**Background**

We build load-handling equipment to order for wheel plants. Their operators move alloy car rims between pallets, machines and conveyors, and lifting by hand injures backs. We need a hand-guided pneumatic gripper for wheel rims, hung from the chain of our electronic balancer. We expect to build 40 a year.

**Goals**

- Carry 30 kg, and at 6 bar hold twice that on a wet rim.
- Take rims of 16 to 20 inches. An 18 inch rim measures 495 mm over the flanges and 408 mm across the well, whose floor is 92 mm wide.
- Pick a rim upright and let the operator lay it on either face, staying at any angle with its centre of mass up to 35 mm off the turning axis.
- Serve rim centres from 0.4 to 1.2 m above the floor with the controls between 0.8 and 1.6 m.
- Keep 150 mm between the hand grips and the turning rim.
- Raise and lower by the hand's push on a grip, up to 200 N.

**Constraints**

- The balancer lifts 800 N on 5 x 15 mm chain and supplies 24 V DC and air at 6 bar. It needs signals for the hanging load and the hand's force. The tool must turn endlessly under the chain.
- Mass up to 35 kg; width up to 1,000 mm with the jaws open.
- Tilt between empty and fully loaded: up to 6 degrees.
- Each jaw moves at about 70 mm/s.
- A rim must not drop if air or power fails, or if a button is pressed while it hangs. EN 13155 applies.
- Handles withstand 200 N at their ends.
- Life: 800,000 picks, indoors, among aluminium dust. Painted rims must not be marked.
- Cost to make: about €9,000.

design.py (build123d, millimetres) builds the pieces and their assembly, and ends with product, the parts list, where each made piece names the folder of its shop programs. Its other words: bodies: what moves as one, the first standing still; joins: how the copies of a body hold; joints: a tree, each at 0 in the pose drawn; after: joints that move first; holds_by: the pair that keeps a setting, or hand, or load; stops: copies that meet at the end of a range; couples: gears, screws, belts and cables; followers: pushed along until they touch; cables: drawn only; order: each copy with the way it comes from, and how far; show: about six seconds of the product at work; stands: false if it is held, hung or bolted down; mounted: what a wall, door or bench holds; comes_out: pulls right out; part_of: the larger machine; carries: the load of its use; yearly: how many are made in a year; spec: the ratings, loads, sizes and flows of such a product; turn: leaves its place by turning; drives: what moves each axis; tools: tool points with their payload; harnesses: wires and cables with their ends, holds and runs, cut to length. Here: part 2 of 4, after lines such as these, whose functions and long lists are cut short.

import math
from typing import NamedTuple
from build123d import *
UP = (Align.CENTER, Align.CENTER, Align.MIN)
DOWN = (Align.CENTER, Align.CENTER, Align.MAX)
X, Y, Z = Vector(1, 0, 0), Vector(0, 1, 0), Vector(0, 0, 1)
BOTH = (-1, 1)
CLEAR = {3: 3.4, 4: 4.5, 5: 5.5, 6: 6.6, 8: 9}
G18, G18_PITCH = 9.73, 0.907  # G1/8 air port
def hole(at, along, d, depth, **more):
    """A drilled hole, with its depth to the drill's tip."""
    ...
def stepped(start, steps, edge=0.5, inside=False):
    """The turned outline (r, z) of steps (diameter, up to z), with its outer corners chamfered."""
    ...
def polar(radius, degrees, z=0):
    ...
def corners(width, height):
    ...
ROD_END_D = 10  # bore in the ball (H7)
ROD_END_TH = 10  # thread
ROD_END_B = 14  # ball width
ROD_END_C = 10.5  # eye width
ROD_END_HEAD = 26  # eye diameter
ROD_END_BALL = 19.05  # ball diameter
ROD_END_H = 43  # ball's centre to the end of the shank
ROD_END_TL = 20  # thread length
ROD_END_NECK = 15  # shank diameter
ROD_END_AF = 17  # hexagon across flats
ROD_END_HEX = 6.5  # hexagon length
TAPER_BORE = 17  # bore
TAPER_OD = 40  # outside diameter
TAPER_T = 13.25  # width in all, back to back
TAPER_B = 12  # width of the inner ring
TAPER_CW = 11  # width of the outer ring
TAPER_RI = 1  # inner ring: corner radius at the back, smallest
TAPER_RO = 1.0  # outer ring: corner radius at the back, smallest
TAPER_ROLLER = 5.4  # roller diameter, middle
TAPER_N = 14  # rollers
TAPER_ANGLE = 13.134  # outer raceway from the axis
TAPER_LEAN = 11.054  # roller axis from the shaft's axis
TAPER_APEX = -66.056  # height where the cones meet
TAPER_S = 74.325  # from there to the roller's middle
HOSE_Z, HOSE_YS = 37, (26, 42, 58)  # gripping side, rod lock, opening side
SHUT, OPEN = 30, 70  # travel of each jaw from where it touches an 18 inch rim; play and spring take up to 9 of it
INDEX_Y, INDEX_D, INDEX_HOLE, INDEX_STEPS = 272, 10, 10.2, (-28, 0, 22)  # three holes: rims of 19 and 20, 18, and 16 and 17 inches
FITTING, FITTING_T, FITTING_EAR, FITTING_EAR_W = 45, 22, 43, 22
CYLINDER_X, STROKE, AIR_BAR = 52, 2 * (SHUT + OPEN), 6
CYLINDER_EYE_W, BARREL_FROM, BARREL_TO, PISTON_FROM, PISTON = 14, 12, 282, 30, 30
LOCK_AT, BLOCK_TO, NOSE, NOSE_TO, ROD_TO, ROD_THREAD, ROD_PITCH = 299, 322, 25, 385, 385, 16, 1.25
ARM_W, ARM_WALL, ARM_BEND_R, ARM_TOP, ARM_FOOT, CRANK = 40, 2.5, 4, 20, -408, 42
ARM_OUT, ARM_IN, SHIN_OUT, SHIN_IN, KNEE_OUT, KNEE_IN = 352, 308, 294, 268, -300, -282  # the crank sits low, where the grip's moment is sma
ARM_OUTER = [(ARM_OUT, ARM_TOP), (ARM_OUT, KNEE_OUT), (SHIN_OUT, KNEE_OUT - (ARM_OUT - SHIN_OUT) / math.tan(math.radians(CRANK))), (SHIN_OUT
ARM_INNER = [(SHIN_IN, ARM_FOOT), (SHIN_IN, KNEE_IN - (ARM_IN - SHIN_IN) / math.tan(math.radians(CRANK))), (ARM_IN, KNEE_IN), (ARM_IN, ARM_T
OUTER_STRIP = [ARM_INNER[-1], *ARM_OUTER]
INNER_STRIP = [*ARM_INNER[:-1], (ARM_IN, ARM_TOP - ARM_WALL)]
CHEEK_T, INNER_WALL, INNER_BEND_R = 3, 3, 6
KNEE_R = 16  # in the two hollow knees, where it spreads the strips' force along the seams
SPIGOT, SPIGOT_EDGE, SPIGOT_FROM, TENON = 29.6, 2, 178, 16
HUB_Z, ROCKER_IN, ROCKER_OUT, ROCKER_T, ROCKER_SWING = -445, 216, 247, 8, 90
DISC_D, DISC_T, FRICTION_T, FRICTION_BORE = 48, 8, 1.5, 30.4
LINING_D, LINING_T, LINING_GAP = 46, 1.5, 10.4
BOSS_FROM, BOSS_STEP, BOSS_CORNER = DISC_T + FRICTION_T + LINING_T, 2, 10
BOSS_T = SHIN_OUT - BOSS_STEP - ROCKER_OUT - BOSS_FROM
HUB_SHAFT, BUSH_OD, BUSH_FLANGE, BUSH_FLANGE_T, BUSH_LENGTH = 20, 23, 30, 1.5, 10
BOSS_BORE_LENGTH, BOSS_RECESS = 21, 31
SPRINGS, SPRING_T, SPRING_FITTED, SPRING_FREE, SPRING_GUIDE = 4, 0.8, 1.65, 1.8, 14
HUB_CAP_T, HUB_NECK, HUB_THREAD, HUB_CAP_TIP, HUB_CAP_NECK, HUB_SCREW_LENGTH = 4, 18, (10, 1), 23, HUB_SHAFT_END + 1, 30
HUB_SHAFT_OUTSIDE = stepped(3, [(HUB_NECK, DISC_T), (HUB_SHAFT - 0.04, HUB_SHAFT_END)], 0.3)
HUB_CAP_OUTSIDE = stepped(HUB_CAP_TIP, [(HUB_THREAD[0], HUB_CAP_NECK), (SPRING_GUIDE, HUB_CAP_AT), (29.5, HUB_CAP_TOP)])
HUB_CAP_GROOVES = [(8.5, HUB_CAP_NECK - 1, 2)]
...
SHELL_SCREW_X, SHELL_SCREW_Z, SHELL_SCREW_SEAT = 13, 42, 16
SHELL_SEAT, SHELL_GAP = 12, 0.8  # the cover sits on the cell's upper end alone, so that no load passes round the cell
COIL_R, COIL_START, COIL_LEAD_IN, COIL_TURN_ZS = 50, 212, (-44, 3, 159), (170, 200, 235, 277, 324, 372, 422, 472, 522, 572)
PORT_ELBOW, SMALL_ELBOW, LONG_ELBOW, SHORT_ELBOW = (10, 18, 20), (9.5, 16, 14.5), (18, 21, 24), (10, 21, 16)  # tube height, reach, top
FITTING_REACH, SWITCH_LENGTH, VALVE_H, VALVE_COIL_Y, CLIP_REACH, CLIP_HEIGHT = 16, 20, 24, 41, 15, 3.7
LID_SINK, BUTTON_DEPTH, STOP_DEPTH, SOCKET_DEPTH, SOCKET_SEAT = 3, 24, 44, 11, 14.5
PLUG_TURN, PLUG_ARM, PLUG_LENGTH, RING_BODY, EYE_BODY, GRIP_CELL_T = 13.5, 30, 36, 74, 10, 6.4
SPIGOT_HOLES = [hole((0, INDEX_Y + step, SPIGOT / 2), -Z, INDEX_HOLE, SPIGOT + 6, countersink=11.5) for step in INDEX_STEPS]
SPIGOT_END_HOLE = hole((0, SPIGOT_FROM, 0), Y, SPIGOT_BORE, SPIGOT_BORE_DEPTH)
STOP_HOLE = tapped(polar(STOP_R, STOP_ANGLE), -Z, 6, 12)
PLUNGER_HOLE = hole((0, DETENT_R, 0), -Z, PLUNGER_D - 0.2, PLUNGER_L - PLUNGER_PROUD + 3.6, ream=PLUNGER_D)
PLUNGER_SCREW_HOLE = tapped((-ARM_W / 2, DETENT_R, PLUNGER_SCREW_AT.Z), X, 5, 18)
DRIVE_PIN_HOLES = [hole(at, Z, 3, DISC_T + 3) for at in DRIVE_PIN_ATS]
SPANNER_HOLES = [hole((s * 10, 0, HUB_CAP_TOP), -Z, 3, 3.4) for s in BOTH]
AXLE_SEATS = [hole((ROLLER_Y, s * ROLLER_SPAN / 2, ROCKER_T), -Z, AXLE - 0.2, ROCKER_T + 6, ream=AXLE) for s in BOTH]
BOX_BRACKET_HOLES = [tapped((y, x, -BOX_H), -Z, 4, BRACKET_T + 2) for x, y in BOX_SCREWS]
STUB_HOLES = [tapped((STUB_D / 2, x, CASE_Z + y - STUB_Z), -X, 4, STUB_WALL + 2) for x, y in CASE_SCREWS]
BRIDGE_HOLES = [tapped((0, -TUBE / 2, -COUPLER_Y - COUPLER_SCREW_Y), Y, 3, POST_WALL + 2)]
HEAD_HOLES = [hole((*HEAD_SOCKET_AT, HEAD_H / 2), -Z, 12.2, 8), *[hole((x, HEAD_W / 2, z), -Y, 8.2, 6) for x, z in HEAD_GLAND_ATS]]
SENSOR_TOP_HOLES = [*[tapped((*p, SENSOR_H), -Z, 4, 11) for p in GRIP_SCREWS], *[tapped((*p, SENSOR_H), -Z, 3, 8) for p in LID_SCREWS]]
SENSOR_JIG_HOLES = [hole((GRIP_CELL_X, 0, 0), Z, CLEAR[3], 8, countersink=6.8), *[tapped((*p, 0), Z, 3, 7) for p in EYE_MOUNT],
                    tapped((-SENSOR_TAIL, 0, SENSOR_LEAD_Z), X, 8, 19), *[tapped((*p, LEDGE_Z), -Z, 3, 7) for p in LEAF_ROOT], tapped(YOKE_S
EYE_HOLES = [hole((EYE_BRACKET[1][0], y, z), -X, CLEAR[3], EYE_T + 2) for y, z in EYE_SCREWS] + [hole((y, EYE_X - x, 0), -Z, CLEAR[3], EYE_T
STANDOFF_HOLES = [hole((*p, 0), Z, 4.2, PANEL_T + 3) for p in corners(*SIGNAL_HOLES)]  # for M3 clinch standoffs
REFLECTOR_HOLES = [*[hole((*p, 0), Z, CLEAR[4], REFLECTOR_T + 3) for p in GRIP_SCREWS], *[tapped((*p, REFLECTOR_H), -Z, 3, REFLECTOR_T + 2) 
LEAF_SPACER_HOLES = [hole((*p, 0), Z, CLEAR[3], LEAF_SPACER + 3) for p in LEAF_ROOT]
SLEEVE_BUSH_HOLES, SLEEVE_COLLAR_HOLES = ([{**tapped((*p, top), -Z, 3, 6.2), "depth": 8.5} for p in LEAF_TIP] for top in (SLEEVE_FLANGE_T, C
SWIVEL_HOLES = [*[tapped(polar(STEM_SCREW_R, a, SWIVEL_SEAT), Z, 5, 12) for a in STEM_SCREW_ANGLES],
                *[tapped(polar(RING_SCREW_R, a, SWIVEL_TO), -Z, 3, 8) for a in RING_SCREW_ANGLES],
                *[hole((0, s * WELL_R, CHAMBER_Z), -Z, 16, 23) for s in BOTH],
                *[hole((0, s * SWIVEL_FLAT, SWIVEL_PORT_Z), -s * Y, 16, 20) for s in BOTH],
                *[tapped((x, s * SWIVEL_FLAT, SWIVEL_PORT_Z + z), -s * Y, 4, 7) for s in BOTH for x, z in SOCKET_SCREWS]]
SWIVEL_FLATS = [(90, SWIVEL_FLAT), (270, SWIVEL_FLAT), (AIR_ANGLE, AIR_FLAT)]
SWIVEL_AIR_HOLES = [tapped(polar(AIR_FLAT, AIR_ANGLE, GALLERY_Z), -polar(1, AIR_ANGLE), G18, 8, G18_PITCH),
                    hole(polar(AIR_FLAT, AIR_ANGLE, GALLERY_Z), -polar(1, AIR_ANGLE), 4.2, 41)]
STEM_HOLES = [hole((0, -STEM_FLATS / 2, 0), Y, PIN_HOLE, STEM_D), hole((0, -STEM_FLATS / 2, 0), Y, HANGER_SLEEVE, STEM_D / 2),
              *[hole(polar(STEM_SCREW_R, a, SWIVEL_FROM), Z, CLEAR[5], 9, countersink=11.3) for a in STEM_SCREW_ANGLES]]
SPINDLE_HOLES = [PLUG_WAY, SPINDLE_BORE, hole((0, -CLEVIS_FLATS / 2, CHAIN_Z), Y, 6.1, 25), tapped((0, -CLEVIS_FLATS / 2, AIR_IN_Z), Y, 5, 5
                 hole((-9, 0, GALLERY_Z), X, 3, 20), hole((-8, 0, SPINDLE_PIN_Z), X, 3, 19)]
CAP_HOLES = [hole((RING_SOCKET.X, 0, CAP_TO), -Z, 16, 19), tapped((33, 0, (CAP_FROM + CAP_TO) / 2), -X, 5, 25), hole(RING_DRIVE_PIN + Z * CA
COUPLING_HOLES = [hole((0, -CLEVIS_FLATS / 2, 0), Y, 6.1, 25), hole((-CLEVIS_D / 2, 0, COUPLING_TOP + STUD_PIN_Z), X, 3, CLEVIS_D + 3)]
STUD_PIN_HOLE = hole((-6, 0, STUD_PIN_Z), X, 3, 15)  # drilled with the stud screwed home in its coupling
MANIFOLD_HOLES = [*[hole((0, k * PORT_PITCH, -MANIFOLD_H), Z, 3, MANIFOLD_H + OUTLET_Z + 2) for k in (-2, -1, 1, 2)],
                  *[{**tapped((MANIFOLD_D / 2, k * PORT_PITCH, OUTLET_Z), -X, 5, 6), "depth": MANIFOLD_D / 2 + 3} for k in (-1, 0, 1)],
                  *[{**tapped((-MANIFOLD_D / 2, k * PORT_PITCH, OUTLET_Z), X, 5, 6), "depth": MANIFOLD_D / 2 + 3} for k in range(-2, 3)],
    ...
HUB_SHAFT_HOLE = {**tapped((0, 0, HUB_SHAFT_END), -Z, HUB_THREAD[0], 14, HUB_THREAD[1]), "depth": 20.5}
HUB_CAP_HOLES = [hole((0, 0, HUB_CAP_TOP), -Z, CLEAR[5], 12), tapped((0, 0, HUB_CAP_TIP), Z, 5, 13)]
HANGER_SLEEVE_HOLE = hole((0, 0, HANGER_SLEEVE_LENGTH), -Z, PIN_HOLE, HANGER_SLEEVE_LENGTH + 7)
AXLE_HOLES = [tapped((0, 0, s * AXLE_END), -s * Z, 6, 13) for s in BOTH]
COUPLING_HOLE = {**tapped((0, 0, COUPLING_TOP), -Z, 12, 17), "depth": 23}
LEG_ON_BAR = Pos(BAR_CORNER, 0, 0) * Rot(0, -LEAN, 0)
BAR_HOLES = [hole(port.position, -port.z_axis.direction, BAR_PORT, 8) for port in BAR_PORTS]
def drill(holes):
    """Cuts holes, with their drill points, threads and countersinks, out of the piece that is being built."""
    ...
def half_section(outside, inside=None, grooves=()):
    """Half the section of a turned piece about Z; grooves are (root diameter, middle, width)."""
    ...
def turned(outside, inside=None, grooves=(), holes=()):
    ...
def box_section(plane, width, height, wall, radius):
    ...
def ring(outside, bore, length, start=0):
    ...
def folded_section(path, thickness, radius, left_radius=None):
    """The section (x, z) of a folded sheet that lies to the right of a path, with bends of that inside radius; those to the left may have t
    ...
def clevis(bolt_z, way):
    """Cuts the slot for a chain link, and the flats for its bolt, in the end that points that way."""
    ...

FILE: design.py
# ---------------------------------------------------------------- Valve box

def make_valve_tray():
    with BuildPart() as tray:
        extrude(folded_section(VALVE_TRAY, SHEET, SHEET), TRAY_W / 2, both=True)
        with Locations(*[(VALVE_BOX_X, s * TRAY_W / 2, TRAY_FOOT) for s in BOTH]):
            Box(2 * VALVE_BOX_D, 4, 10, mode=Mode.SUBTRACT)  # clears the cover's bends
        with Locations(*[(VALVE_BOX_X + x, y, TRAY_FOOT) for x, y in LIP_NUTS]):
            Cylinder(2.7, 4 * SHEET, mode=Mode.SUBTRACT)
        with BuildSketch(Plane.XY.offset(VALVE_BOX_TOP)):
            with Locations((MANIFOLD_X, MANIFOLD_Y)):
                with Locations(INLET_AT):
                    Circle(9)
                with Locations(*MANIFOLD_SCREWS):
                    Circle(CLEAR[4] / 2)
            with Locations(VALVE_GLAND_AT):
                Circle(6.1)
        extrude(amount=-SHEET, mode=Mode.SUBTRACT)
        with BuildSketch(Plane.YZ.offset(TRAY_FRONT)):
            with Locations((HOSE_YS[1], HOSE_Z - 2)):
                SlotOverall(HOSE_YS[2] - HOSE_YS[0] + 14, 10)
        extrude(amount=-SHEET, mode=Mode.SUBTRACT)
    return tray.part


def make_valve_cover():
    with BuildPart() as cover:
        extrude(folded_section(VALVE_COVER, SHEET, SHEET), VALVE_BOX_D / 2, both=True)
        with Locations(*[(y, x, VALVE_BOX_BOTTOM) for x, y in LIP_NUTS]):
            Cylinder(2.5, 4 * SHEET, mode=Mode.SUBTRACT)
        for side, depth, bottom, top in COVER_NOTCHES:
            with BuildSketch(Plane.YZ.offset(side * VALVE_BOX_W / 2)):
                with Locations((-VALVE_BOX_D / 2, (bottom + top) / 2)):
                    RectangleRounded(2 * depth, top - bottom, 6)
            extrude(amount=SHEET, both=True, mode=Mode.SUBTRACT)
    return cover.part


def make_manifold():
    """Sub-base of both valves: the supply comes from above to the lower galleries, and the upper ones lead to a cylinder and its rod lock on each side."""
    with BuildPart() as manifold:
        Box(MANIFOLD_D, MANIFOLD_L, MANIFOLD_H, align=DOWN)
        drill(MANIFOLD_HOLES)
    return manifold.part


# ---------------------------------------------------------------- Arms and rockers

def make_arm_cheek():
    with BuildPart() as cheek:
        with BuildSketch() as outline:
            Polygon(*(ARM_OUTER + ARM_INNER)[::-1], align=None)
            for corner in ARM_OUTER[:2]:
                fillet(outline.vertices().sort_by_distance(corner)[0], ARM_BEND_R + ARM_WALL)
            fillet(outline.vertices().sort_by_distance(ARM_INNER[1])[0], INNER_BEND_R + INNER_WALL)
            for corner in (ARM_OUTER[2], ARM_INNER[2]):
                fillet(outline.vertices().sort_by_distance(corner)[0], KNEE_R)
        extrude(amount=CHEEK_T, dir=Z)
    return cheek.part


def make_arm_outer_strip():
    with BuildPart() as strip:
        extrude(folded_section(OUTER_STRIP, ARM_WALL, ARM_BEND_R, KNEE_R), ARM_W / 2 - CHEEK_T, both=True)
        with BuildSketch(Plane.YZ.offset(ARM_OUT)):
            RectangleRounded(SPIGOT + 0.2, TENON + 0.2, 0.3)
        extrude(amount=-ARM_WALL, mode=Mode.SUBTRACT)
    return strip.part


def make_arm_inner_strip():
    with BuildPart() as strip:
        extrude(folded_section(INNER_STRIP, INNER_WALL, INNER_BEND_R, KNEE_R), ARM_W / 2 - CHEEK_T, both=True)
        with BuildSketch(Plane.YZ.offset(ARM_IN)):
            RectangleRounded(SPIGOT + 0.2, SPIGOT + 0.2, SPIGOT_EDGE)
        extrude(amount=INNER_WALL, mode=Mode.SUBTRACT)
    return strip.part


def make_arm_spigot():
    """Goes through both strips of the arm, and is welded all round to each; the inner strip is fused through from both sides before the cheeks go on."""
    with BuildPart() as spigot:
        with BuildSketch(Plane.XZ.offset(-SPIGOT_FROM)) as bar:
            Rectangle(SPIGOT, SPIGOT)
            chamfer(bar.vertices(), SPIGOT_EDGE)
        extrude(amount=SPIGOT_FROM - ARM_OUT + ARM_WALL)
        chamfer(spigot.edges().group_by(Axis.Y)[-1].filter_by(Axis.X), SPIGOT_EDGE)  # the shoulder clears the outer strip's bend
        with BuildSketch(Plane.XZ.offset(-ARM_OUT)):
            Rectangle(SPIGOT, TENON)
        extrude(amount=ARM_WALL)
        drill([*SPIGOT_HOLES, SPIGOT_END_HOLE])
    return spigot.part


def make_hub_boss():
    """Foot of an arm; its inner face lies on z = 0 and Y points up the arm."""
    with BuildPart() as boss:
        with BuildSketch() as outline:
            with Locations((0, -ARM_W / 2)):
                Rectangle(ARM_W, ARM_FOOT - HUB_Z + ARM_W / 2, align=(Align.CENTER, Align.MIN))
            chamfer(outline.vertices().group_by(Axis.Y)[0], BOSS_CORNER)
            Circle(BUSH_OD / 2, mode=Mode.SUBTRACT)  # H7 seat of the two bushes
        extrude(amount=-BOSS_T)
        with Locations((0, 0, -BOSS_BORE_LENGTH)):
            Cylinder(BOSS_RECESS / 2, BOSS_T, align=DOWN, mode=Mode.SUBTRACT)
        chamfer(boss.edges().filter_by(GeomType.CIRCLE).filter_by(lambda e: abs(e.radius - BUSH_OD / 2) < 0.01), 0.5)
        drill([STOP_HOLE, PLUNGER_HOLE, PLUNGER_SCREW_HOLE])
    return boss.part


def make_rocker():
    reach = math.degrees(math.asin(ROLLER_SPAN / 2 / ROLLER_CIRCLE)) + 3.5
    with BuildPart() as rocker:
        with BuildSketch() as outline:
            with BuildLine():
                outer = CenterArc((0, 0), ROCKER_OUT, -reach, 2 * reach)
                inner = CenterArc((0, 0), ROCKER_IN, -reach, 2 * reach)
                Line(outer @ 0, inner @ 0)
                Line(outer @ 1, inner @ 1)
            make_face()
            fillet(outline.vertices(), 4)
            with Locations((ROCKER_OUT, 0)):
                Rectangle(10, DISC_D - 4, align=(Align.MAX, Align.CENTER))  # flat for the disc
        extrude(amount=ROCKER_T, dir=Z)
        drill(AXLE_SEATS)
    return rocker.part


def make_rocker_disc():
    """Its two lugs meet the head of the stop screw."""
    free = ROCKER_SWING + math.degrees(math.asin(STOP_HEAD / 2 / STOP_R))
    with BuildPart() as disc:
        with BuildSketch():
            Circle(DISC_D / 2)
            for first in (STOP_ANGLE + free, STOP_ANGLE - free - 18):
                Polygon((0, 0), polar(STOP_R + 3, first), polar(STOP_R + 3, first + 18), align=None)
            Circle(HUB_NECK / 2 + 0.1, mode=Mode.SUBTRACT)
        extrude(amount=DISC_T)
        drill(DRIVE_PIN_HOLES)
    return disc.part


def make_hub_shaft():
    return turned(HUB_SHAFT_OUTSIDE, holes=[HUB_SHAFT_HOLE])


def make_friction_disc():
    """Pinned to the rocker disc; it runs on the lining, and the plunger's ball drops into its notches."""
    with BuildPart() as disc:
        with BuildSketch():
            Circle(DISC_D / 2)
            Circle(FRICTION_BORE / 2, mode=Mode.SUBTRACT)
            with Locations(*[Rot(0, 0, angle) * Pos(DISC_D / 2, 0) for angle in DETENT_ANGLES]):
                SlotCenterToCenter(DISC_D - 2 * DETENT_R + 2, DETENT_NOTCH, mode=Mode.SUBTRACT)
            with Locations(*DRIVE_PIN_ATS):
                Circle(1.55, mode=Mode.SUBTRACT)
        extrude(amount=FRICTION_T)
    return disc.part


def make_friction_lining():
    """Bonded to the hub boss; its gap lies round the plunger."""
    with BuildPart() as lining:
        with BuildSketch():
            Circle(LINING_D / 2)
            Circle(FRICTION_BORE / 2, mode=Mode.SUBTRACT)
            Rectangle(LINING_GAP, LINING_D, align=(Align.CENTER, Align.MIN), mode=Mode.SUBTRACT)
        extrude(amount=LINING_T)
    return lining.part


def make_hub_cap():
    """Screwed into the hub shaft with a pin spanner until the rocker turns as stiffly as wanted."""
    return turned(HUB_CAP_OUTSIDE, grooves=HUB_CAP_GROOVES, holes=HUB_CAP_HOLES + SPANNER_HOLES)


def make_roller_axle():
    return turned(AXLE_OUTSIDE, holes=AXLE_HOLES)


def make_roller():
    with BuildPart() as roller:
        revolve(half_section([(ROLLER_D / 2, 0), (ROLLER_D / 2, ROLLER_W)], ROLLER_INSIDE), Axis.Z)
        fillet(roller.edges().filter_by(GeomType.CIRCLE).group_by(SortBy.RADIUS)[-1], ROLLER_EDGE)
    return roller.part


# ---------------------------------------------------------------- Handlebars

def make_post_foot():
    with BuildPart() as foot:
        with BuildSketch():
            RectangleRounded(PAD, PAD, 4)
            Circle(5, mode=Mode.SUBTRACT)  # vents the post
            with GridLocations(FOOT_PITCH, FOOT_PITCH, 2, 2):
                Circle(CLEAR[6] / 2, mode=Mode.SUBTRACT)
        extrude(amount=FOOT_T)
    return foot.part


def make_post():
    return ring(TUBE, TUBE - 2 * POST_WALL, POST_LENGTH)


def make_bridge():
    with BuildPart() as bridge:
        add(ring(TUBE, TUBE - 2 * POST_WALL, BRIDGE_LENGTH, -BRIDGE_LENGTH / 2))
        drill(BRIDGE_HOLES)
    return bridge.part


def handlebar(holes):
    with BuildPart() as bar:
        with BuildLine():
            FilletPolyline((BAR_BACK, 0, 0), (BAR_CORNER, 0, 0), (LEG_ON_BAR * Pos(0, 0, -LEG)).position, radius=BAR_BEND_R)
        with BuildSketch(Plane.YZ.offset(BAR_BACK)):
            Circle(TUBE / 2)
            Circle(TUBE / 2 - TUBE_WALL, mode=Mode.SUBTRACT)
        sweep()
        drill(holes)
    return bar.part


def make_button_handlebar():
    return handlebar(BAR_HOLES)


def make_sleeve_handlebar():
    return handlebar([])


def clamp_half(stations, screw_hole, centre_hole=0):
    """Half of a split clamp for a tube along X, with a pair of screws at each station; heads and tips lie in open notches."""
    with BuildPart() as half:
        with Locations((0, 0, CLAMP_GAP)):
            Box(CLAMP_L + stations[-1] - stations[0], CLAMP_W, CLAMP_BACK - CLAMP_GAP, align=UP)
        chamfer(half.edges().filter_by(Axis.X).group_by(Axis.Z)[-1], CLAMP_EDGE)
        Cylinder(TUBE / 2, 4 * CLAMP_L, rotation=(0, 90, 0), mode=Mode.SUBTRACT)
        with BuildSketch(Plane.XY.offset(CLAMP_SEAT)):
            with Locations(*[(x, s * (CLAMP_PITCH / 2 + 10)) for x in stations for s in BOTH]):
                SlotCenterToCenter(20, CLAMP_NOTCH, rotation=90)
        extrude(amount=CLAMP_BACK, mode=Mode.SUBTRACT)
        with Locations(*[(x, s * CLAMP_PITCH / 2) for x in stations for s in BOTH]):
            Hole(screw_hole / 2)
        if centre_hole:
            Hole(centre_hole / 2)
    return half.part


def make_clamp_cap():
    return clamp_half([0], CLEAR[6], CAP_CENTRE_HOLE)


def make_post_cap():
    """A clamp cap in steel, welded to the enclosure post."""
    return clamp_half([0], CLEAR[6])


def make_clamp_base():
    return clamp_half([0], 6)


def make_clamp_saddle():
    return clamp_half(SADDLE_STATIONS, 6)


def make_box_bracket():
    with BuildPart() as bracket:
        extrude(folded_section(BOX_BRACKET, BRACKET_T, BRACKET_T), BRACKET_W / 2, both=True)
        fillet(bracket.edges().filter_by(Axis.X).group_by(Axis.Z)[-1], 5)
        drill(BOX_BRACKET_HOLES)
    return bracket.part


# ---------------------------------------------------------------- Control head

def make_head_shell():
    with BuildPart() as shell:
        extrude(box_section(Plane.YZ, HEAD_W, HEAD_H, HEAD_WALL, HEAD_R), HEAD_L / 2, both=True)
        drill(HEAD_HOLES)
    return shell.part


def head_plate(holes):
    with BuildPart() as plate:
        with BuildSketch():
            RectangleRounded(HEAD_W, HEAD_H, HEAD_R)
            with Locations(*HEAD_SCREWS):
                Circle(CLEAR[4] / 2, mode=Mode.SUBTRACT)
        extrude(amount=PANEL_T)
        drill(holes)
    return plate.part


def make_head_panel():
    return head_plate([hole((*p, 0), Z, BUTTON_HOLE, 12) for p in (STOP_BUTTON_AT, MODE_BUTTON_AT)])  # IEC 60947-5-1 holes for 22 mm operators


def make_head_back():
    return head_plate(STANDOFF_HOLES)


def make_head_gasket():
    with BuildPart() as gasket:
        with BuildSketch():
            RectangleRounded(HEAD_W + 2, HEAD_H + 2, HEAD_R + 1)
            RectangleRounded(HEAD_W - 2 * HEAD_WALL, HEAD_H - 2 * HEAD_WALL, HEAD_R - HEAD_WALL, mode=Mode.SUBTRACT)
        extrude(amount=GASKET_T)
    return gasket.part


def make_enclosure_post():
    with BuildPart() as post:
        extrude(box_section(Plane.XY.offset(-STUB_LENGTH), STUB_D, STUB_W, STUB_WALL, STUB_R), STUB_LENGTH + STUB_D)
        split(bisect_by=Plane.XY.rotated((0, -HEAD_TIP, 0)), keep=Keep.BOTTOM)
        drill(STUB_HOLES)
    return post.part


def bare_board(size, holes):
    with BuildPart() as board:
        with BuildSketch():
            Rectangle(*size)
            with Locations(*corners(*holes)):
                Circle(1.6, mode=Mode.SUBTRACT)
        extrude(amount=BOARD_T)
    return board.part


def make_signal_board():
    return bare_board(SIGNAL_BOARD, SIGNAL_HOLES)


def make_interlock_board():
    return bare_board(LOGIC_BOARD, LOGIC_HOLES)


# ---------------------------------------------------------------- Sensing handle

def sensor_outline():
    with BuildSketch(mode=Mode.PRIVATE) as outline:
        Circle(SENSOR_D / 2)
        Rectangle(SENSOR_TAIL, SENSOR_TAIL_W, align=(Align.MAX, Align.CENTER))
        Rectangle(SENSOR_LUG, SENSOR_LUG_W, align=(Align.MIN, Align.CENTER))
        fillet(outline.vertices().filter_by(lambda v: abs(v.X) < SENSOR_D / 2), 8.5)
        fillet(outline.vertices().group_by(Axis.X)[0], 5)
        fillet(outline.vertices().group_by(Axis.X)[-1], 2)
    return outline.sketch


def make_sensor_housing():
    with BuildPart() as housing:
        extrude(sensor_outline(), SENSOR_H)
        with BuildSketch(Plane.XY.offset(SENSOR_FLOOR)) as room:
            Circle(SENSOR_ROOM / 2)
            Rectangle(SENSOR_BAY, SENSOR_BAY_W, align=(Align.MAX, Align.CENTER))
            fillet(room.vertices().filter_by(lambda v: v.X < 0), 6.5)
        extrude(amount=SENSOR_H, mode=Mode.SUBTRACT)
        with BuildSketch(Plane.XY.offset(LEDGE_Z)):
            RectangleRounded(1 - LEAF_FROM, SENSOR_BAY_W, 3, align=(Align.MAX, Align.CENTER))  # ledge for the upper leaf
        extrude(amount=SENSOR_H, mode=Mode.SUBTRACT)
        Hole(SLEEVE / 2 + 1)
        drill(SENSOR_TOP_HOLES + SENSOR_JIG_HOLES)
    return housing.part


def make_sensor_lid():
    with BuildPart() as lid:
        with BuildSketch():
            add(sensor_outline())
            Circle(TUBE / 2 + 0.2, mode=Mode.SUBTRACT)
            with Locations(*GRIP_SCREWS):
                Circle(CLEAR[4] / 2, mode=Mode.SUBTRACT)
            with Locations(*LID_SCREWS):
                Circle(CLEAR[3] / 2, mode=Mode.SUBTRACT)
        extrude(amount=SENSOR_LID_T)
    return lid.part


def make_sleeve():
    return turned([(SLEEVE / 2, -SLEEVE_LENGTH), (SLEEVE / 2, 0)], SLEEVE_INSIDE)


def make_sleeve_bush():
    return turned(SLEEVE_BUSH_OUTSIDE, SLEEVE_BUSH_INSIDE, holes=SLEEVE_BUSH_HOLES)


def make_sleeve_collar():
    return turned(SLEEVE_COLLAR_OUTSIDE, SLEEVE_COLLAR_INSIDE, holes=SLEEVE_COLLAR_HOLES)


def make_sleeve_leaf():
    with BuildPart() as leaf:
        with BuildSketch():
            with Locations(((LEAF_FROM + LEAF_TO) / 2, 0)):
                RectangleRounded(LEAF_TO - LEAF_FROM, LEAF_W, 2)
            Circle(TUBE / 2 + SLEEVE_PLAY + 0.5, mode=Mode.SUBTRACT)
            with Locations(*LEAF_ROOT, *LEAF_TIP, (GRIP_CELL_X, 0)):  # the last lets the key at the yoke screw, which is tightened last
                Circle(CLEAR[3] / 2, mode=Mode.SUBTRACT)
        extrude(amount=LEAF_T)
    return leaf.part


def make_leaf_spacer():
    with BuildPart() as spacer:
        with BuildSketch():
            with Locations((LEAF_ROOT[0][0], 0)):
                RectangleRounded(10, LEAF_W + 2, 2)
        extrude(amount=LEAF_SPACER)
        drill(LEAF_SPACER_HOLES)
    return spacer.part


def make_sleeve_yoke():
    """Leads the hand's force from the sleeve into the cell; under overload its rim lands on the stop screw."""
    with BuildPart() as yoke:
        with BuildSketch():
            Circle(SLEEVE_FLANGE / 2)
            with Locations((GRIP_CELL_X / 2, 0)):
                SlotCenterToCenter(-GRIP_CELL_X, YOKE_NOSE)
            Circle(SLEEVE_SEAT / 2 + 0.15, mode=Mode.SUBTRACT)
            with Locations((GRIP_CELL_X, 0)):
                Circle(CLEAR[3] / 2, mode=Mode.SUBTRACT)
        extrude(amount=YOKE_T)
    return yoke.part


def make_grip_bracket():
    with BuildPart() as bracket:
        with BuildSketch() as outline:
            with Locations((-CLAMP_BACK, 0)):
                Rectangle(SENSOR_TAIL - CLAMP_BACK, REFLECTOR_W, align=(Align.MAX, Align.CENTER))
            fillet(outline.vertices().group_by(Axis.X)[0], 4)
            with Locations(*GRIP_SCREWS):
                Circle(CLEAR[4] / 2, mode=Mode.SUBTRACT)
        extrude(amount=GRIP_BRACKET_T)
    return bracket.part


def make_eye_bracket():
    web, foot = EYE_BRACKET[-1]
    with BuildPart() as bracket:
        extrude(folded_section(EYE_BRACKET, EYE_T, EYE_T), EYE_W / 2, both=True)
        chamfer(bracket.edges().filter_by(Axis.X).sort_by_distance((web, EYE_W / 2, foot))[0], 9)
        drill(EYE_HOLES)
    return bracket.part


def make_reflector_bracket():
    with BuildPart() as bracket:
        extrude(folded_section(REFLECTOR_BRACKET, REFLECTOR_T, REFLECTOR_T), REFLECTOR_W / 2, both=True)
        drill(REFLECTOR_HOLES)
    return bracket.part


# ---------------------------------------------------------------- Swivel and weight cell

def make_swivel_housing():
    with BuildPart() as housing:
        revolve(half_section(SWIVEL_OUTSIDE, SWIVEL_INSIDE), Axis.Z)
        with Locations(*[(0, 0, z) for z in SEAL_ZS]):
            Cylinder(SEAL_ROOT / 2, SEAL_GROOVE, mode=Mode.SUBTRACT)
        for angle, flat in SWIVEL_FLATS:
            with Locations(Rot(0, 0, angle) * Pos(flat + 5, 0, 0)):
                Box(10, SWIVEL_D, SWIVEL_TO, align=UP, mode=Mode.SUBTRACT)
        drill(SWIVEL_HOLES + SWIVEL_AIR_HOLES)
    return housing.part

def make_swivel_stem():
    with BuildPart() as stem:
        revolve(half_section(STEM_OUTSIDE), Axis.Z)
        with Locations((0, 0, STEM_POCKET_Z)):
            Cylinder(STEM_POCKET / 2, SWIVEL_SEAT, align=UP, mode=Mode.SUBTRACT)
        with Locations((0, STEM_SLOT_Y, STEM_SLOT_TOP)):
            Box(2 * STEM_D, STEM_SLOT, STEM_D, align=DOWN, mode=Mode.SUBTRACT)
        with Locations(*[(0, s * (STEM_FLATS / 2 + 5), STEM_FLAT_TOP) for s in BOTH]):
            Box(STEM_D, 10, STEM_D, align=DOWN, mode=Mode.SUBTRACT)
        drill(STEM_HOLES)
    return stem.part


def make_hanger_sleeve():
    """Slides in the stem's near ear, so that the hanger bolt squeezes the plate against the far one."""
    return turned(HANGER_SLEEVE_OUTSIDE, holes=[HANGER_SLEEVE_HOLE])


def make_swivel_spindle():
    with BuildPart() as spindle:
        revolve(half_section(SPINDLE_OUTSIDE, grooves=SPINDLE_GROOVES), Axis.Z)
        with BuildSketch(Plane.XZ):
            Polygon(*SPINDLE_WAIST, (SPINDLE, GALLERY_Z), align=None)
        revolve(axis=Axis.Z, mode=Mode.SUBTRACT)
        clevis(CHAIN_Z, 1)
        drill(SPINDLE_HOLES)
    return spindle.part


def make_swivel_cap():
    return turned(CAP_OUTSIDE, CAP_INSIDE, holes=CAP_HOLES)


def make_chain_coupling():
    with BuildPart() as coupling:
        revolve(half_section(COUPLING_OUTSIDE), Axis.Z)
        clevis(0, -1)
        drill([COUPLING_HOLE, *COUPLING_HOLES])
    return coupling.part


def make_cell_stud():
    """Pinned in its coupling and locked by a nut at the cell; the cell cover's neck holds its spanner flats."""
    with BuildPart() as stud:
        revolve(half_section(STUD_OUTSIDE, grooves=STUD_GROOVES), Axis.Z)
        with Locations(*[(0, s * (STUD_FLATS / 2 + 5), STUD_BODY - STUD_FLAT_LENGTH) for s in BOTH]):
            Box(STUD_D, 10, STUD_END, align=UP, mode=Mode.SUBTRACT)
        drill([STUD_PIN_HOLE])
    return stud.part


def make_cell_cover():
    """Half of the guard round the weight cell: it parts on z = 0, and Y runs along the chain."""
    with BuildPart() as cover:
        with BuildSketch(Plane.XZ):
            Polygon((SHELL_W / 2, 0), (SHELL_W / 2, SHELL_T - 9), (SHELL_TIP / 2 + 2, SHELL_T), (-SHELL_TIP / 2 - 2, SHELL_T), (-SHELL_W / 2, SHELL_T - 9), (-SHELL_W / 2, 0), align=None)
        extrude(amount=SHELL_H / 2, both=True)
        with BuildSketch() as outline:
            side = [(SHELL_TIP / 2, -SHELL_H / 2), (SHELL_W / 2, -SHELL_SHOULDER), (SHELL_W / 2, SHELL_SHOULDER), (SHELL_TIP / 2, SHELL_H / 2)]
            Polygon(*side, *[(-x, -y) for x, y in side], align=None)
            fillet(outline.vertices(), 8)
        extrude(amount=SHELL_T, mode=Mode.INTERSECT)
        Box(CELL_W + 0.6, CELL_H + 0.4, CELL_T + 0.4, mode=Mode.SUBTRACT)
        Box(SHELL_TIP + 6, CELL_H - 10, 2 * SHELL_T - 8, mode=Mode.SUBTRACT)
        Box(SHELL_W, 2 * SHELL_SHOULDER - 6, 2 * SHELL_SLOT, mode=Mode.SUBTRACT)
        Box(STUD_D + 0.8, SHELL_H, STUD_FLATS + 0.4, mode=Mode.SUBTRACT)
        with Locations((0, CELL_H / 2 - SHELL_SEAT, 0)):
            below = (Align.CENTER, Align.MAX, Align.CENTER)
            Box(CELL_W + 2 * SHELL_GAP, CELL_H - SHELL_SEAT + SHELL_GAP, CELL_T + 2 * SHELL_GAP, align=below, mode=Mode.SUBTRACT)
            Box(STUD_D + 2 * SHELL_GAP, SHELL_H, STUD_FLATS + 2 * SHELL_GAP, align=below, mode=Mode.SUBTRACT)
        Cylinder(11, CELL_H + 2 * STUD_NUT + 2, rotation=(90, 0, 0), mode=Mode.SUBTRACT)
        with GridLocations(2 * CELL_SOCKET_X, 0, 2, 1):
            Cylinder(5.6, SHELL_H, rotation=(-90, 0, 0), align=UP, mode=Mode.SUBTRACT)  # way for the cell's plug
        with Locations(*[(-SHELL_SCREW_X, s * SHELL_SCREW_Z, SHELL_T) for s in BOTH]):
            CounterBoreHole(1.7, 3.4, SHELL_T - SHELL_SCREW_SEAT)
        with Locations(*[(SHELL_SCREW_X, s * SHELL_SCREW_Z, 0) for s in BOTH]):
            Cylinder(1.15, 15, align=UP, mode=Mode.SUBTRACT)
    return cover.part


# ---------------------------------------------------------------- Standard parts

CAP_HEAD = {3: 5.5, 4: 7, 5: 8.5, 6: 10, 8: 13}
CAP_KEY = {3: 2.5, 4: 3, 5: 4, 6: 5, 8: 6}
LOW_KEY = {3: 2, 4: 2.5, 5: 3, 6: 4, 8: 5}


def screw(d, length, head, key, key_depth):
    """A screw with the head's outline (r, z) and a hexagon socket."""
    tip, top = min(0.12 * d, 0.6), head[-1][1]
    with BuildPart() as part:
        revolve(half_section([(d / 2 - tip, -length), (d / 2, tip - length), *head]), Axis.Z)
        with BuildSketch(Plane.XY.offset(top)):
            RegularPolygon(key / 2, 6, major_radius=False)
        extrude(amount=-key_depth, mode=Mode.SUBTRACT)
    return part.part


def cap_screw(d, length):
    r = CAP_HEAD[d] / 2
    return screw(d, length, [(d / 2, 0), (r, 0), (r, 0.9 * d), (0.9 * r, d)], CAP_KEY[d], 0.55 * d)


def button_screw(d, length):
    r, h = {3: 2.85, 4: 3.8, 5: 4.75, 6: 5.25}[d], 0.55 * d
    return screw(d, length, [(d / 2, 0), (r, 0), (r, 0.15 * h), (0.9 * r, 0.4 * h), (0.5 * r, h)], LOW_KEY[d], 0.6 * h)


def sunk_screw(d, length):
    return screw(d, length, [(d / 2, -0.62 * d), (1.12 * d, 0)], LOW_KEY[d], 0.44 * d)


def set_screw(d, length):
    return screw(d, length, [(d / 2, 0)], d / 2, 0.3 * d)


def tapping_screw(length):
    with BuildPart() as part:
        revolve(half_section([(0.3, -length), (1.45, 2.3 - length), (1.45, 0), (2.75, 0), (2.75, 1.4), (1.8, 2.4)]), Axis.Z)
        with Locations(Pos(0, 0, 2.4), Pos(0, 0, 2.4) * Rot(0, 0, 90)):
            Box(3, 0.7, 2.6, mode=Mode.SUBTRACT)
    return part.part


def shoulder_screw(d, length, thread, thread_length, head, head_height):
    outline = [(thread / 2, 0), (d / 2 - 0.02, 0), (d / 2 - 0.02, length), (head / 2, length), (head / 2, length + head_height)]
    return screw(thread, thread_length, outline, d / 2, 0.5 * head_height)


def nut(d, flats, height, collar=0):
    with BuildPart() as part:
        with BuildSketch():
            RegularPolygon(flats / 2, 6, major_radius=False)
        extrude(amount=height)
        if collar:
            Cylinder(0.45 * flats, collar, align=UP)
        Hole(d / 2)
    return part.part


def make_castle_nut():
    with BuildPart() as part:
        add(nut(SPINDLE_THREAD[0], 24, 7, 13))
        with Locations((0, 0, 7)):
            with PolarLocations(0, 3):
                Box(30, 4.5, 6, align=UP, mode=Mode.SUBTRACT)
    return part.part


def spring_pin(length):
    return ring(3, 1.8, length, -length / 2)


def make_grease_nipple():
    with BuildPart() as nipple:
        revolve(half_section([(3, -5.5), (3, 3)], [(1, -5.5), (1, 1.5), (2.7, 3)]), Axis.Z)
        add(nut(5.6, 7, 3))
    return nipple.part


def make_hub_bush():
    r, flange = BUSH_OD / 2, BUSH_FLANGE / 2
    return turned([(r, -BUSH_LENGTH), (r, 0), (flange, 0), (flange, BUSH_FLANGE_T)], [(HUB_SHAFT / 2 + 0.01, -BUSH_LENGTH), (HUB_SHAFT / 2 + 0.01, BUSH_FLANGE_T)])


def make_disc_spring():
    """At its free height."""
    return turned([(14, 0), (14, SPRING_T)], [(7.1, SPRING_FREE - SPRING_T), (7.1, SPRING_FREE)])


def make_o_ring():
    with BuildPart() as seal:
        Torus((TAPER_BORE + 1.5) / 2, 0.75)
    return seal.part


def make_tube_plug():
    r, core, rib = TUBE / 2, TUBE / 2 - TUBE_WALL - 1.3, TUBE / 2 - TUBE_WALL + 0.04
    ribs = [point for z in (-13, -9, -5) for point in ((core, z), (rib, z + 1), (rib, z + 1.6), (core, z + 1.6))]
    return turned([*ribs, (core, 0), (r, 0), (r, 1.5), (r - 1.5, 3)], [(core - 1.5, -13), (core - 1.5, 1), (0, 1), (0, 3)])


def grommet(d, bore, wall):
    r, lip = d / 2, d / 2 + 1.5
    return turned([(r - 0.5, -wall - 1.5), (r + 0.6, -wall), (r, -wall), (r, 0), (lip, 0), (lip, 1), (lip - 0.5, 1.5)], [(bore / 2, -wall - 1.5), (bore / 2, 1.5)])


def gland(thread, flats, length, bore):
    r = flats / 2
    with BuildPart() as part:
        revolve(half_section([(thread / 2, -7), (thread / 2, 0), (r - 1, 0), (r - 1, length - 3), (r - 3, length)]), Axis.Z)
        with BuildSketch(Plane.XY, Plane.XY.offset(0.4 * length)):
            RegularPolygon(r, 6, major_radius=False)
        extrude(amount=0.25 * length)
        Hole(bore / 2)
    return part.part


def chain(links):
    """Round steel chain; the inside of its lowest link's end lies at the origin."""
    with BuildPart() as link:
        with BuildSketch(Plane.XZ, mode=Mode.PRIVATE) as path:
            SlotOverall(CHAIN_PITCH + CHAIN_WIRE, CHAIN_W - CHAIN_WIRE, rotation=90)
        wire = path.sketch.wire()
        with BuildSketch(Plane(wire @ 0, z_dir=wire % 0)):
            Circle(CHAIN_WIRE / 2 - 0.01)
        sweep(path=wire)
    return Part([Location((0, 0, (k + 0.5) * CHAIN_PITCH), (0, 0, 90 * (k % 2))) * link.part.solid() for k in range(links)])


# ---------------------------------------------------------------- Bought units

def cylinder(ram, guard=False):
    """Stainless barrel between two ported end caps, with the rear eye at the origin, the rod lock's block, and a square guard over the rod."""
    with BuildPart() as body:
        revolve(half_section(stepped(BARREL_FROM, [(ram.cap, PISTON_FROM), (ram.barrel, PISTON_FROM + STROKE + PISTON), (ram.cap, BARREL_TO)], 1)), Axis.Z)
        with BuildSketch(Plane.YZ):
            with Locations((0, 3)):
                RectangleRounded(22, 34, 4)
            Circle(5, mode=Mode.SUBTRACT)
        extrude(amount=CYLINDER_EYE_W / 2, both=True)
        for side, end in [(ram.block, BLOCK_TO)] + [(NOSE, NOSE_TO)] * guard:
            with BuildSketch(Plane.XY.offset(BARREL_TO)):
                RectangleRounded(side, side, 2)
            extrude(amount=end - BARREL_TO)
        with Locations((0, 0, PISTON_FROM)):
            Cylinder(ram.bore / 2, STROKE + PISTON, align=UP, mode=Mode.SUBTRACT)
            Cylinder(ram.rod / 2 + 0.03, NOSE_TO, align=UP, mode=Mode.SUBTRACT)
        with Locations((0, 0, BLOCK_TO + 1)):
            Cylinder(ram.link / 2 + 0.5, NOSE_TO, align=UP, mode=Mode.SUBTRACT)
        with Locations((0, 0, LOCK_AT)):
            Cylinder(ram.lock / 2, 2 * ram.block, rotation=(90, 0, 0), mode=Mode.SUBTRACT)
        with Locations(*ram.ports):
            Cylinder(7.5, 5, align=DOWN)
            Cylinder(G18 / 2, 8, align=DOWN, mode=Mode.SUBTRACT)
        with Locations(*[port * Pos(0, 0, -7.5) * Rot(0, turn, 0) for port, turn in zip(ram.ports, (90, -90))]):
            Cylinder(1.5, 15, align=UP, mode=Mode.SUBTRACT)
    return body.part


def piston_rod(ram):
    """Drawn fully in."""
    shoulder = ROD_TO - 2 * SHUT
    return turned(stepped(PISTON_FROM, [(ram.bore - 0.1, PISTON_FROM + PISTON), (ram.rod, shoulder), (ram.thread, shoulder + ROD_THREAD)]))


def rod_lock(ram):
    r = ram.lock / 2
    with BuildPart() as lock:
        revolve(half_section([(r - 5, -26), (r, -21), (r, ram.lock_top - 1), (r - 1, ram.lock_top)]), Axis.Z)
        Cylinder(ram.rod / 2 + 0.05, 2 * ram.lock, rotation=(90, 0, 0), mode=Mode.SUBTRACT)
        with Locations((0, 0, ram.lock_top)):
            Cylinder(2.5, 6, align=DOWN, mode=Mode.SUBTRACT)
    return lock.part


def make_rod_end_body():
    with BuildPart() as body:
        with Locations(Location((0, 0, 0), (90, 0, 0))):
            Cylinder(ROD_END_HEAD / 2, ROD_END_C)
        fillet(body.edges().filter_by(GeomType.CIRCLE), ROD_END_C * 0.15)
        with Locations((0, 0, -ROD_END_H)):
            Cylinder(ROD_END_NECK / 2, ROD_END_H - ROD_END_BALL / 4 - ROD_END_HEAD / 4, align=(Align.CENTER, Align.CENTER, Align.MIN))
        with BuildSketch(Plane.XY.offset(-ROD_END_H)):
            RegularPolygon(ROD_END_AF / 2, 6, major_radius=False)
        extrude(amount=ROD_END_HEX)
        with Locations((0, 0, -ROD_END_H)):
            Cylinder(ROD_END_TH / 2, ROD_END_TL, align=(Align.CENTER, Align.CENTER, Align.MIN), mode=Mode.SUBTRACT)  # tapped
        with Locations(Location((0, ROD_END_C / 2, 0), (90, 0, 0)), Location((0, -ROD_END_C / 2, 0), (90, 0, 0))):
            Cylinder(ROD_END_BALL * 0.35 + ROD_END_HEAD * 0.15, ROD_END_C * 0.1, mode=Mode.SUBTRACT)  # the race lies a little below the eye's faces
        Sphere(ROD_END_BALL / 2 + 0.03, mode=Mode.SUBTRACT)
    return body.part


def make_rod_end_ball():
    with BuildPart() as ball:
        Sphere(ROD_END_BALL / 2)
        Box(ROD_END_BALL, ROD_END_B, ROD_END_BALL, mode=Mode.INTERSECT)
        with Locations(Location((0, 0, 0), (90, 0, 0))):
            Cylinder(ROD_END_D / 2, ROD_END_B, mode=Mode.SUBTRACT)
    return ball.part


def make_taper_outer_ring():
    slope = math.tan(math.radians(TAPER_ANGLE))
    with BuildPart() as ring:
        Cylinder(TAPER_OD / 2, TAPER_CW, align=(Align.CENTER, Align.CENTER, Align.MIN))
        fillet(ring.edges().filter_by(GeomType.CIRCLE).sort_by(Axis.Z)[0], TAPER_RO)
        Cone(0.04 - TAPER_APEX * slope, 0.04 + (TAPER_CW - TAPER_APEX) * slope, TAPER_CW, align=(Align.CENTER, Align.CENTER, Align.MIN), mode=Mode.SUBTRACT)
    return ring.part


def make_taper_inner_ring():
    half = math.radians(TAPER_ANGLE - TAPER_LEAN)  # the roller's own taper
    slope = math.tan(math.radians(TAPER_LEAN) - half)
    long = 0.68 * TAPER_B
    low, high = TAPER_T - 0.87 * TAPER_B, TAPER_T - 0.19 * TAPER_B  # the raceway lies between two ribs
    r_low, r_high = (low - TAPER_APEX) * slope + 0.05, (high - TAPER_APEX) * slope + 0.05
    cage = (TAPER_BORE + TAPER_OD) / 4 + 0.2 * TAPER_ROLLER
    flare = 0.41 * TAPER_B * math.tan(math.radians(TAPER_LEAN))
    with BuildPart() as ring:
        with Locations((0, 0, (low + high) / 2)):
            Cone(cage - flare, cage + flare, 0.82 * TAPER_B)
            Cone(cage - flare - 0.12 * TAPER_ROLLER, cage + flare - 0.12 * TAPER_ROLLER, 0.82 * TAPER_B, mode=Mode.SUBTRACT)
        with Locations(*[Rot(0, 0, 360 * k / TAPER_N) * Pos(0, 0, TAPER_APEX) * Rot(0, TAPER_LEAN, 0) * Pos(0, 0, TAPER_S) for k in range(TAPER_N)]):
            Cone((TAPER_S - long / 2) * math.tan(half), (TAPER_S + long / 2) * math.tan(half), long)
        with BuildSketch(Plane.XZ):
            Polygon((TAPER_BORE / 2, TAPER_T - TAPER_B), (r_low + 0.12 * TAPER_ROLLER, TAPER_T - TAPER_B), (r_low + 0.12 * TAPER_ROLLER, low), (r_low, low), (r_high, high),
                    (r_high + 0.35 * TAPER_ROLLER, high), (r_high + 0.35 * TAPER_ROLLER, TAPER_T), (TAPER_BORE / 2, TAPER_T), align=None)
        revolve(axis=Axis.Z)
        fillet(ring.edges().filter_by(GeomType.CIRCLE).group_by(Axis.Z)[-1].sort_by(SortBy.RADIUS)[0], TAPER_RI)
    return ring.part


def make_plunger():
    bore = PLUNGER_BALL / 2 + 0.03
    return turned(stepped(-PLUNGER_L, [(PLUNGER_D + PLUNGER_PRESS, 0)]), [(0, -PLUNGER_L), (0, 2 - PLUNGER_L), (bore, 2 - PLUNGER_L), (bore, 0)])


def make_plunger_ball():
    with BuildPart() as ball:
        Sphere(PLUNGER_BALL / 2)
    return ball.part


def make_index_pin():
    """Its two balls catch under the end fitting until the button in the knob is pressed."""
    r = INDEX_D / 2
    with BuildPart() as pin:
        revolve(half_section([(r - 2, -72), (r, -69), (r, 0), (4, 0), (4, 26)]), Axis.Z)
        with Locations(*[(0, s * (r - 1.3), -FITTING - 1.6) for s in BOTH]):
            Sphere(2)
    return pin.part


def make_index_knob():
    return turned([(7.5, 0), (7.5, 5), (6, 7), (6, 19), (9, 22), (9, 25), (8, 26)], [(4, 0), (4, 26)])


def elbow(thread, tube, height, reach, top):
    """Push-in elbow: thread along -Z, tube along +X at that height."""
    r = tube / 2 + 2.5
    with BuildPart() as part:
        add(nut(2, max(thread + 3, 2 * r + 0.5), 4))
        Cylinder(thread / 2, 4 if thread < 6 else 6, align=DOWN)
        Cylinder(r + 0.2, top, align=UP)
        with Locations(Pos(0, 0, height) * Rot(0, 90, 0)):
            Cylinder(r, reach, align=UP)
            Cylinder(tube / 2, reach, align=UP, mode=Mode.SUBTRACT)
        with Locations((0, 0, height + 1)):
            Cylinder(0.3 * tube, 30, align=DOWN, mode=Mode.SUBTRACT)
    return part.part


def make_push_in_fitting():
    with BuildPart() as part:
        revolve(half_section([(2.5, -4), (2.5, 0), (4.4, 0), (4.4, FITTING_REACH)], [(1.2, -4), (1.2, 4), (2, 4), (2, FITTING_REACH)]), Axis.Z)
        add(nut(6, 9, 4))
    return part.part


def make_silencer():
    with BuildPart() as part:
        revolve(half_section([(2.5, -4), (2.5, 0), (3.6, 0), (3.6, 4), (2.6, 13)]), Axis.Z)
        add(nut(4, 8, 3))
    return part.part


def make_pressure_switch():
    with BuildPart() as part:
        revolve(half_section([(2.5, -4), (2.5, 0), (6.5, 0), (6.5, SWITCH_LENGTH)]), Axis.Z)
        add(nut(6, 14, 5))
    return part.part


def make_valve():
    with BuildPart() as valve:
        Box(19, 72, VALVE_H, align=DOWN)
        with GridLocations(0, 2 * VALVE_COIL_Y, 1, 2):
            Box(15, 10, VALVE_H + 8, align=DOWN)  # pilot coils
        with Locations(*VALVE_SCREWS):
            Hole(1.6)
        with GridLocations(0, PORT_PITCH, 1, 5):
            Cylinder(1.5, 6, align=DOWN, mode=Mode.SUBTRACT)
    return valve.part


def make_lock_valve():
    with BuildPart() as valve:
        Box(15, 24, LOCK_VALVE_H, align=DOWN)
        Box(15, 12, 34, align=DOWN)  # coil
        with Locations(*LOCK_VALVE_SCREWS):
            Hole(1.6)
        with Locations(*[(x, 0) for x in LOCK_VALVE_PORTS]):
            Cylinder(1, 6, align=DOWN, mode=Mode.SUBTRACT)
    return valve.part


def make_jaw_sensor():
    """It looks along +X from the origin."""
    with BuildPart() as sensor:
        Box(JAW_SENSOR_L, JAW_SENSOR, JAW_SENSOR, align=(Align.MAX, Align.CENTER, Align.MIN))
        with Locations(*[(-x, 0) for x in JAW_SENSOR_SCREWS]):
            Hole(1.6)
    return sensor.part


def make_vent():
    with BuildPart() as vent:
        revolve(half_section([(6, -7), (6, 0), (8, 0), (8, 14), (6, 17)]), Axis.Z)
        add(nut(8, 17, 4))
    return vent.part


def make_hose_clip():
    with BuildPart() as clip:
        with BuildSketch(Plane.XZ):
            with Locations((-6, 0)):
                Rectangle(CLIP_REACH + 6, 1.6, align=Align.MIN)
            with Locations((CLIP_REACH, CLIP_HEIGHT)):
                Circle(CLIP_HEIGHT)
                Circle(2.05, mode=Mode.SUBTRACT)
        extrude(amount=5, both=True)
        Hole(CLEAR[3] / 2)
    return clip.part


def lid_screws(length, width):
    return corners(width - 15, length - 15)


def enclosure(length, width, height, lid, radius, back, glands, ports, screws, bosses=()):
    """Base of a moulded box whose lid's front lies on z = 0."""
    with BuildPart() as base:
        with BuildSketch(Plane.XY.offset(-height)):
            RectangleRounded(width, length, radius)
        extrude(amount=height - lid)
        fillet(base.edges().group_by(Axis.Z)[0], back)
        with BuildPart(mode=Mode.SUBTRACT) as room:
            with BuildSketch(Plane.XY.offset(BOX_WALL - height)):
                RectangleRounded(width - 2 * BOX_WALL, length - 2 * BOX_WALL, radius - BOX_WALL)
            extrude(amount=height)
            fillet(room.edges().group_by(Axis.Z)[0], back - BOX_WALL)
            with BuildSketch():
                with Locations(*corners(width, length)):
                    RectangleRounded(23, 23, 4)
            extrude(amount=height, both=True, mode=Mode.SUBTRACT)
        with Locations(*[(*p, -lid) for p in lid_screws(length, width)]):
            Cylinder(1.15, 12, align=DOWN, mode=Mode.SUBTRACT)
        for place in (*glands, *ports):
            with Locations(place):
                Cylinder(6.1 if place in glands else BAR_PORT / 2, 4 * BOX_WALL, mode=Mode.SUBTRACT)
        with Locations(*screws):
            Hole(CLEAR[4] / 2)
        for boss in bosses:
            with Locations((*boss, BOX_WALL - height)):
                add(ring(7, 2.3, LOGIC_LIFT))
    return base.part


def enclosure_lid(length, width, lid, radius, windows=()):
    with BuildPart() as cover:
        with BuildSketch():
            RectangleRounded(width, length, radius)
        extrude(amount=-lid)
        fillet(cover.edges().group_by(Axis.Z)[-1], 2)
        with BuildSketch(Plane.XY.offset(-LID_T)):
            RectangleRounded(width - 2 * BOX_WALL, length - 2 * BOX_WALL, radius - BOX_WALL)
            with Locations(*corners(width, length)):
                RectangleRounded(24, 24, 4, mode=Mode.SUBTRACT)
        extrude(amount=-lid, mode=Mode.SUBTRACT)
        with Locations(*lid_screws(length, width)):
            CounterBoreHole(1.7, 3.2, LID_SINK)
        for window in windows:
            with Locations(window):
                Hole(BUTTON_HOLE / 2)
    return cover.part


def make_button_body():
    """One-piece 22 mm operator with a low bezel and its terminals at the back."""
    return turned([(10, -BUTTON_DEPTH), (10, -12), (11, -12), (11, 0), (14.7, 0), (14.7, 3), (13.7, 4)], [(0, -BUTTON_DEPTH), (0, 2), (12.5, 2), (12.5, 4)])


def button_cap(height, edge):
    with BuildPart() as cap:
        with Locations((0, 0, 2)):
            Cylinder(12.5, height, align=UP)
        fillet(cap.edges().group_by(Axis.Z)[-1], edge)
    return cap.part


def make_stop_body():
    return turned([(11, -13), (11, 0), (14.7, 0), (14.7, 15), (13.5, 16)], [(0, -13), (0, 10), (9, 10), (9, 16)])


def make_stop_head():
    with BuildPart() as head:
        revolve(half_section([(9, 10), (9, 21), (15, 21), (15, 35)]), Axis.Z)
        fillet(head.edges().group_by(Axis.Z)[-1], 6)
    return head.part


def make_stop_contacts():
    with BuildPart() as contacts:
        with Locations((0, 0, -13)):
            Box(28, 28, 6, align=DOWN)
            with GridLocations(10, 0, 2, 1):
                Box(9.7, 36, STOP_DEPTH - 13, align=DOWN)
    return contacts.part


def panel_socket(height):
    with BuildPart() as socket:
        revolve(half_section([(5, -SOCKET_DEPTH), (5, -7), (6, -7), (6, 0), (7.5, 0), (7.5, height), (6, height), (6, height + 7)]), Axis.Z)
        add(nut(8, 17, 2))
    return socket.part


def make_cable_coupler():
    """Its cables leave toward -X and -Z."""
    with BuildPart() as coupler:
        with BuildSketch():
            RectangleRounded(18, 24, 3)
        extrude(amount=-COUPLER_H)
        with Locations(*COUPLER_OUTLETS):
            Cone(5.5, 4, COUPLER_NOSE, align=UP)
        with Locations((0, COUPLER_SCREW_Y)):
            Hole(CLEAR[3] / 2)
    return coupler.part


def make_angled_plug():
    with BuildPart() as plug:
        revolve(half_section([(7.5, 0), (7.5, 18), (5.5, 20)], [(6, 0), (6, 7), (0, 7), (0, 20)]), Axis.Z)
        with Locations(Pos(0, 0, PLUG_TURN) * Rot(0, 90, 0)):
            Cone(5.9, 5.4, PLUG_ARM, align=UP)
    return plug.part


def make_straight_plug():
    return turned([(7.5, 0), (7.5, 22), (5.5, PLUG_LENGTH)], [(6, 0), (6, 7), (0, 7), (0, PLUG_LENGTH)])


def make_grey_plug():
    with BuildPart() as plug:
        with BuildSketch():
            RectangleRounded(20, 20, 3)
        extrude(amount=20)
        Cone(8, 4, PLUG_LENGTH, align=UP)
        Cylinder(6, 7, align=UP, mode=Mode.SUBTRACT)
    return plug.part


def make_swivel_socket():
    with BuildPart() as socket:
        for z, width, height in ((0, 40, 44), (14, 38, 42), (28, 28, 24)):
            with BuildSketch(Plane.XY.offset(z)):
                RectangleRounded(width, height, 6)
        loft(ruled=True)
        with Locations(SOCKET_NOSE):
            Box(22, 22, 20, align=UP, mode=Mode.SUBTRACT)
            Cylinder(9, 8, align=DOWN)
            Cylinder(6, 7, align=UP)
        with Locations(*[(*p, 28) for p in SOCKET_SCREWS]):
            CounterBoreHole(CLEAR[4] / 2, 3.9, 28 - SOCKET_SEAT)
    return socket.part


def make_slip_ring_stator():
    top = SWIVEL_TO + RING_FLANGE_T
    outline = [(RING_BODY / 2, CHAMBER_Z + 1), (RING_BODY / 2, SWIVEL_TO), (45, SWIVEL_TO), (45, top)]
    return turned(outline, [(13, CHAMBER_Z + 1), (13, top)], holes=[hole(polar(RING_SCREW_R, a, top), -Z, CLEAR[3], 9, countersink=6.8) for a in RING_SCREW_ANGLES])


def make_slip_ring_rotor():
    """It runs in the stator's own bearing, clear of spindle and cap; a pin drives it, and its tracks end in the socket."""
    neck = SWIVEL_TO + RING_FLANGE_T + 0.2
    with BuildPart() as rotor:
        revolve(half_section([(12.95, CHAMBER_Z + 1.5), (12.95, neck), (32, neck), (32, RING_TOP)]), Axis.Z)
        Hole(SPINDLE_NECK / 2 + 0.2)
        with Locations(RING_DRIVE_PIN + Z * RING_TOP):
            Cylinder(2, 5, align=UP)
        with Locations(RING_SOCKET):
            Cylinder(7.5, RING_SOCKET.Z - RING_TOP, align=DOWN)
            Cylinder(6, 7, align=UP)
    return rotor.part


def s_cell(width, thickness, height, thread, depth):
    """S-shaped load cell along Z, tapped at both ends."""
    with BuildPart() as cell:
        Box(width, thickness, height)
        with Locations(*[(s * 0.15 * width, 0, s * 0.2 * height) for s in BOTH]):
            Box(0.7 * width + 0.2, thickness, 0.05 * height, mode=Mode.SUBTRACT)
        with Locations(*[(0, 0, s * height / 2) for s in BOTH]):
            Cylinder(thread / 2, 2 * depth, mode=Mode.SUBTRACT)
    return cell.part


def make_weight_cell():
    with BuildPart() as cell:
        add(s_cell(CELL_W, CELL_T, CELL_H, 12, STUD_THREAD + 3))
        with Locations((CELL_SOCKET_X, 0, CELL_H / 2)):
            Cylinder(4, 7, align=UP)
    return cell.part


def make_cell_plug():
    return turned([(5, 0), (5, 20), (3.2, CELL_PLUG_LENGTH)], [(4, 0), (4, 7), (0, 7), (0, CELL_PLUG_LENGTH)])


def make_photo_eye():
    """Drawn in the frame of its bracket."""
    face = EYE_BRACKET[1][0] - EYE_T
    with BuildPart() as eye:
        with Locations((face - EYE_BODY / 2, -4, -25)):
            Box(EYE_BODY, 32, 16)
        with Locations((face - EYE_BODY / 2, EYE_X - BEAM_X, -33)):
            Cylinder(4, 2)  # its beam runs 13 behind the sleeve, where the fingers break it
        with Locations(*[(0, y, z) for y, z in EYE_SCREWS]):
            Cylinder(1.6, 30, rotation=(0, 90, 0), mode=Mode.SUBTRACT)
    return eye.part


def coil(radius, skip):
    """Points of the left-handed coil round the chain, eight to a turn."""
    return [polar(radius, COIL_START - 45 * k, low + (high - low) * k / 8) for low, high in zip(COIL_TURN_ZS, COIL_TURN_ZS[1:]) for k in range(8)][skip:]


def make_coiled_hose():
    """Its tail goes into the elbow on the swivel's spindle."""
    tail = [(AIR_IN * Pos(x, 0, SMALL_ELBOW[0])).position for x in (4, SMALL_ELBOW[1] + 2)]
    with BuildPart() as hose:
        with BuildLine():
            span = Line(*tail)
            for point in (COIL_LEAD_IN, *coil(COIL_R, 2)):
                span = TangentArc(span @ 1, point, tangent=span % 1)
        with BuildSketch(Plane(tail[0], z_dir=tail[1] - tail[0])):
            Circle(2)
            Circle(1.25, mode=Mode.SUBTRACT)
        sweep()
    return hose.part


def make_chain_outlet():
    return turned([(15, 0), (18, 3), (18, 24)], [(12, 0), (9, 5), (9, 24)])


def make_rim():
    """Six-spoke alloy rim about Z, face up."""
    front, back, well, seat = RIM_FRONT, RIM_BACK, RIM_WELL, 229
    with BuildPart() as rim:
        with BuildSketch(Plane.XZ) as barrel:
            Polygon((RIM_R, back), (RIM_R, back + 9), (seat, back + 13), (seat, back + 32), (216, -66), (well, -46), (well, 46), (seat - 2, 60), (seat, front - 14),
                    (RIM_R, front - 10), (RIM_R, front), (238, front), (234, front - 6), (222, front - 9), (219, 64), (well - 6, 50), (well - 6, -48), (211, -70),
                    (seat - 6, back + 30), (seat - 5, back + 6), align=None)
            fillet(barrel.vertices(), 3)
        revolve(axis=Axis.Z)
        with BuildPart(mode=Mode.PRIVATE) as spoke:
            for r, half, face, depth in ((50, 30, 76, 38), (130, 29, 88, 34), (224, 31, 86, 26)):
                with BuildSketch(Plane.YZ.offset(r)):
                    Polygon((half + 3, face - depth), (half, face - 3), (half - 3, face), (half - 13, face), (half - 19, face - 7),
                            (19 - half, face - 7), (13 - half, face), (3 - half, face), (-half, face - 3), (-half - 3, face - depth), align=None)
            loft(ruled=True)
        with PolarLocations(0, 6, start_angle=92):
            add(spoke.part)
        revolve(half_section([(74, 34), (82, 44), (80, 74), (72, 80), (34, 77), (31, 72), (28, 76)], [(0, 34), (0, 77)]), Axis.Z)
        with Locations((0, 0, 84)):
            with PolarLocations(54, 5, start_angle=80):
                CounterBoreHole(8, 15, 26)
    return rim.part
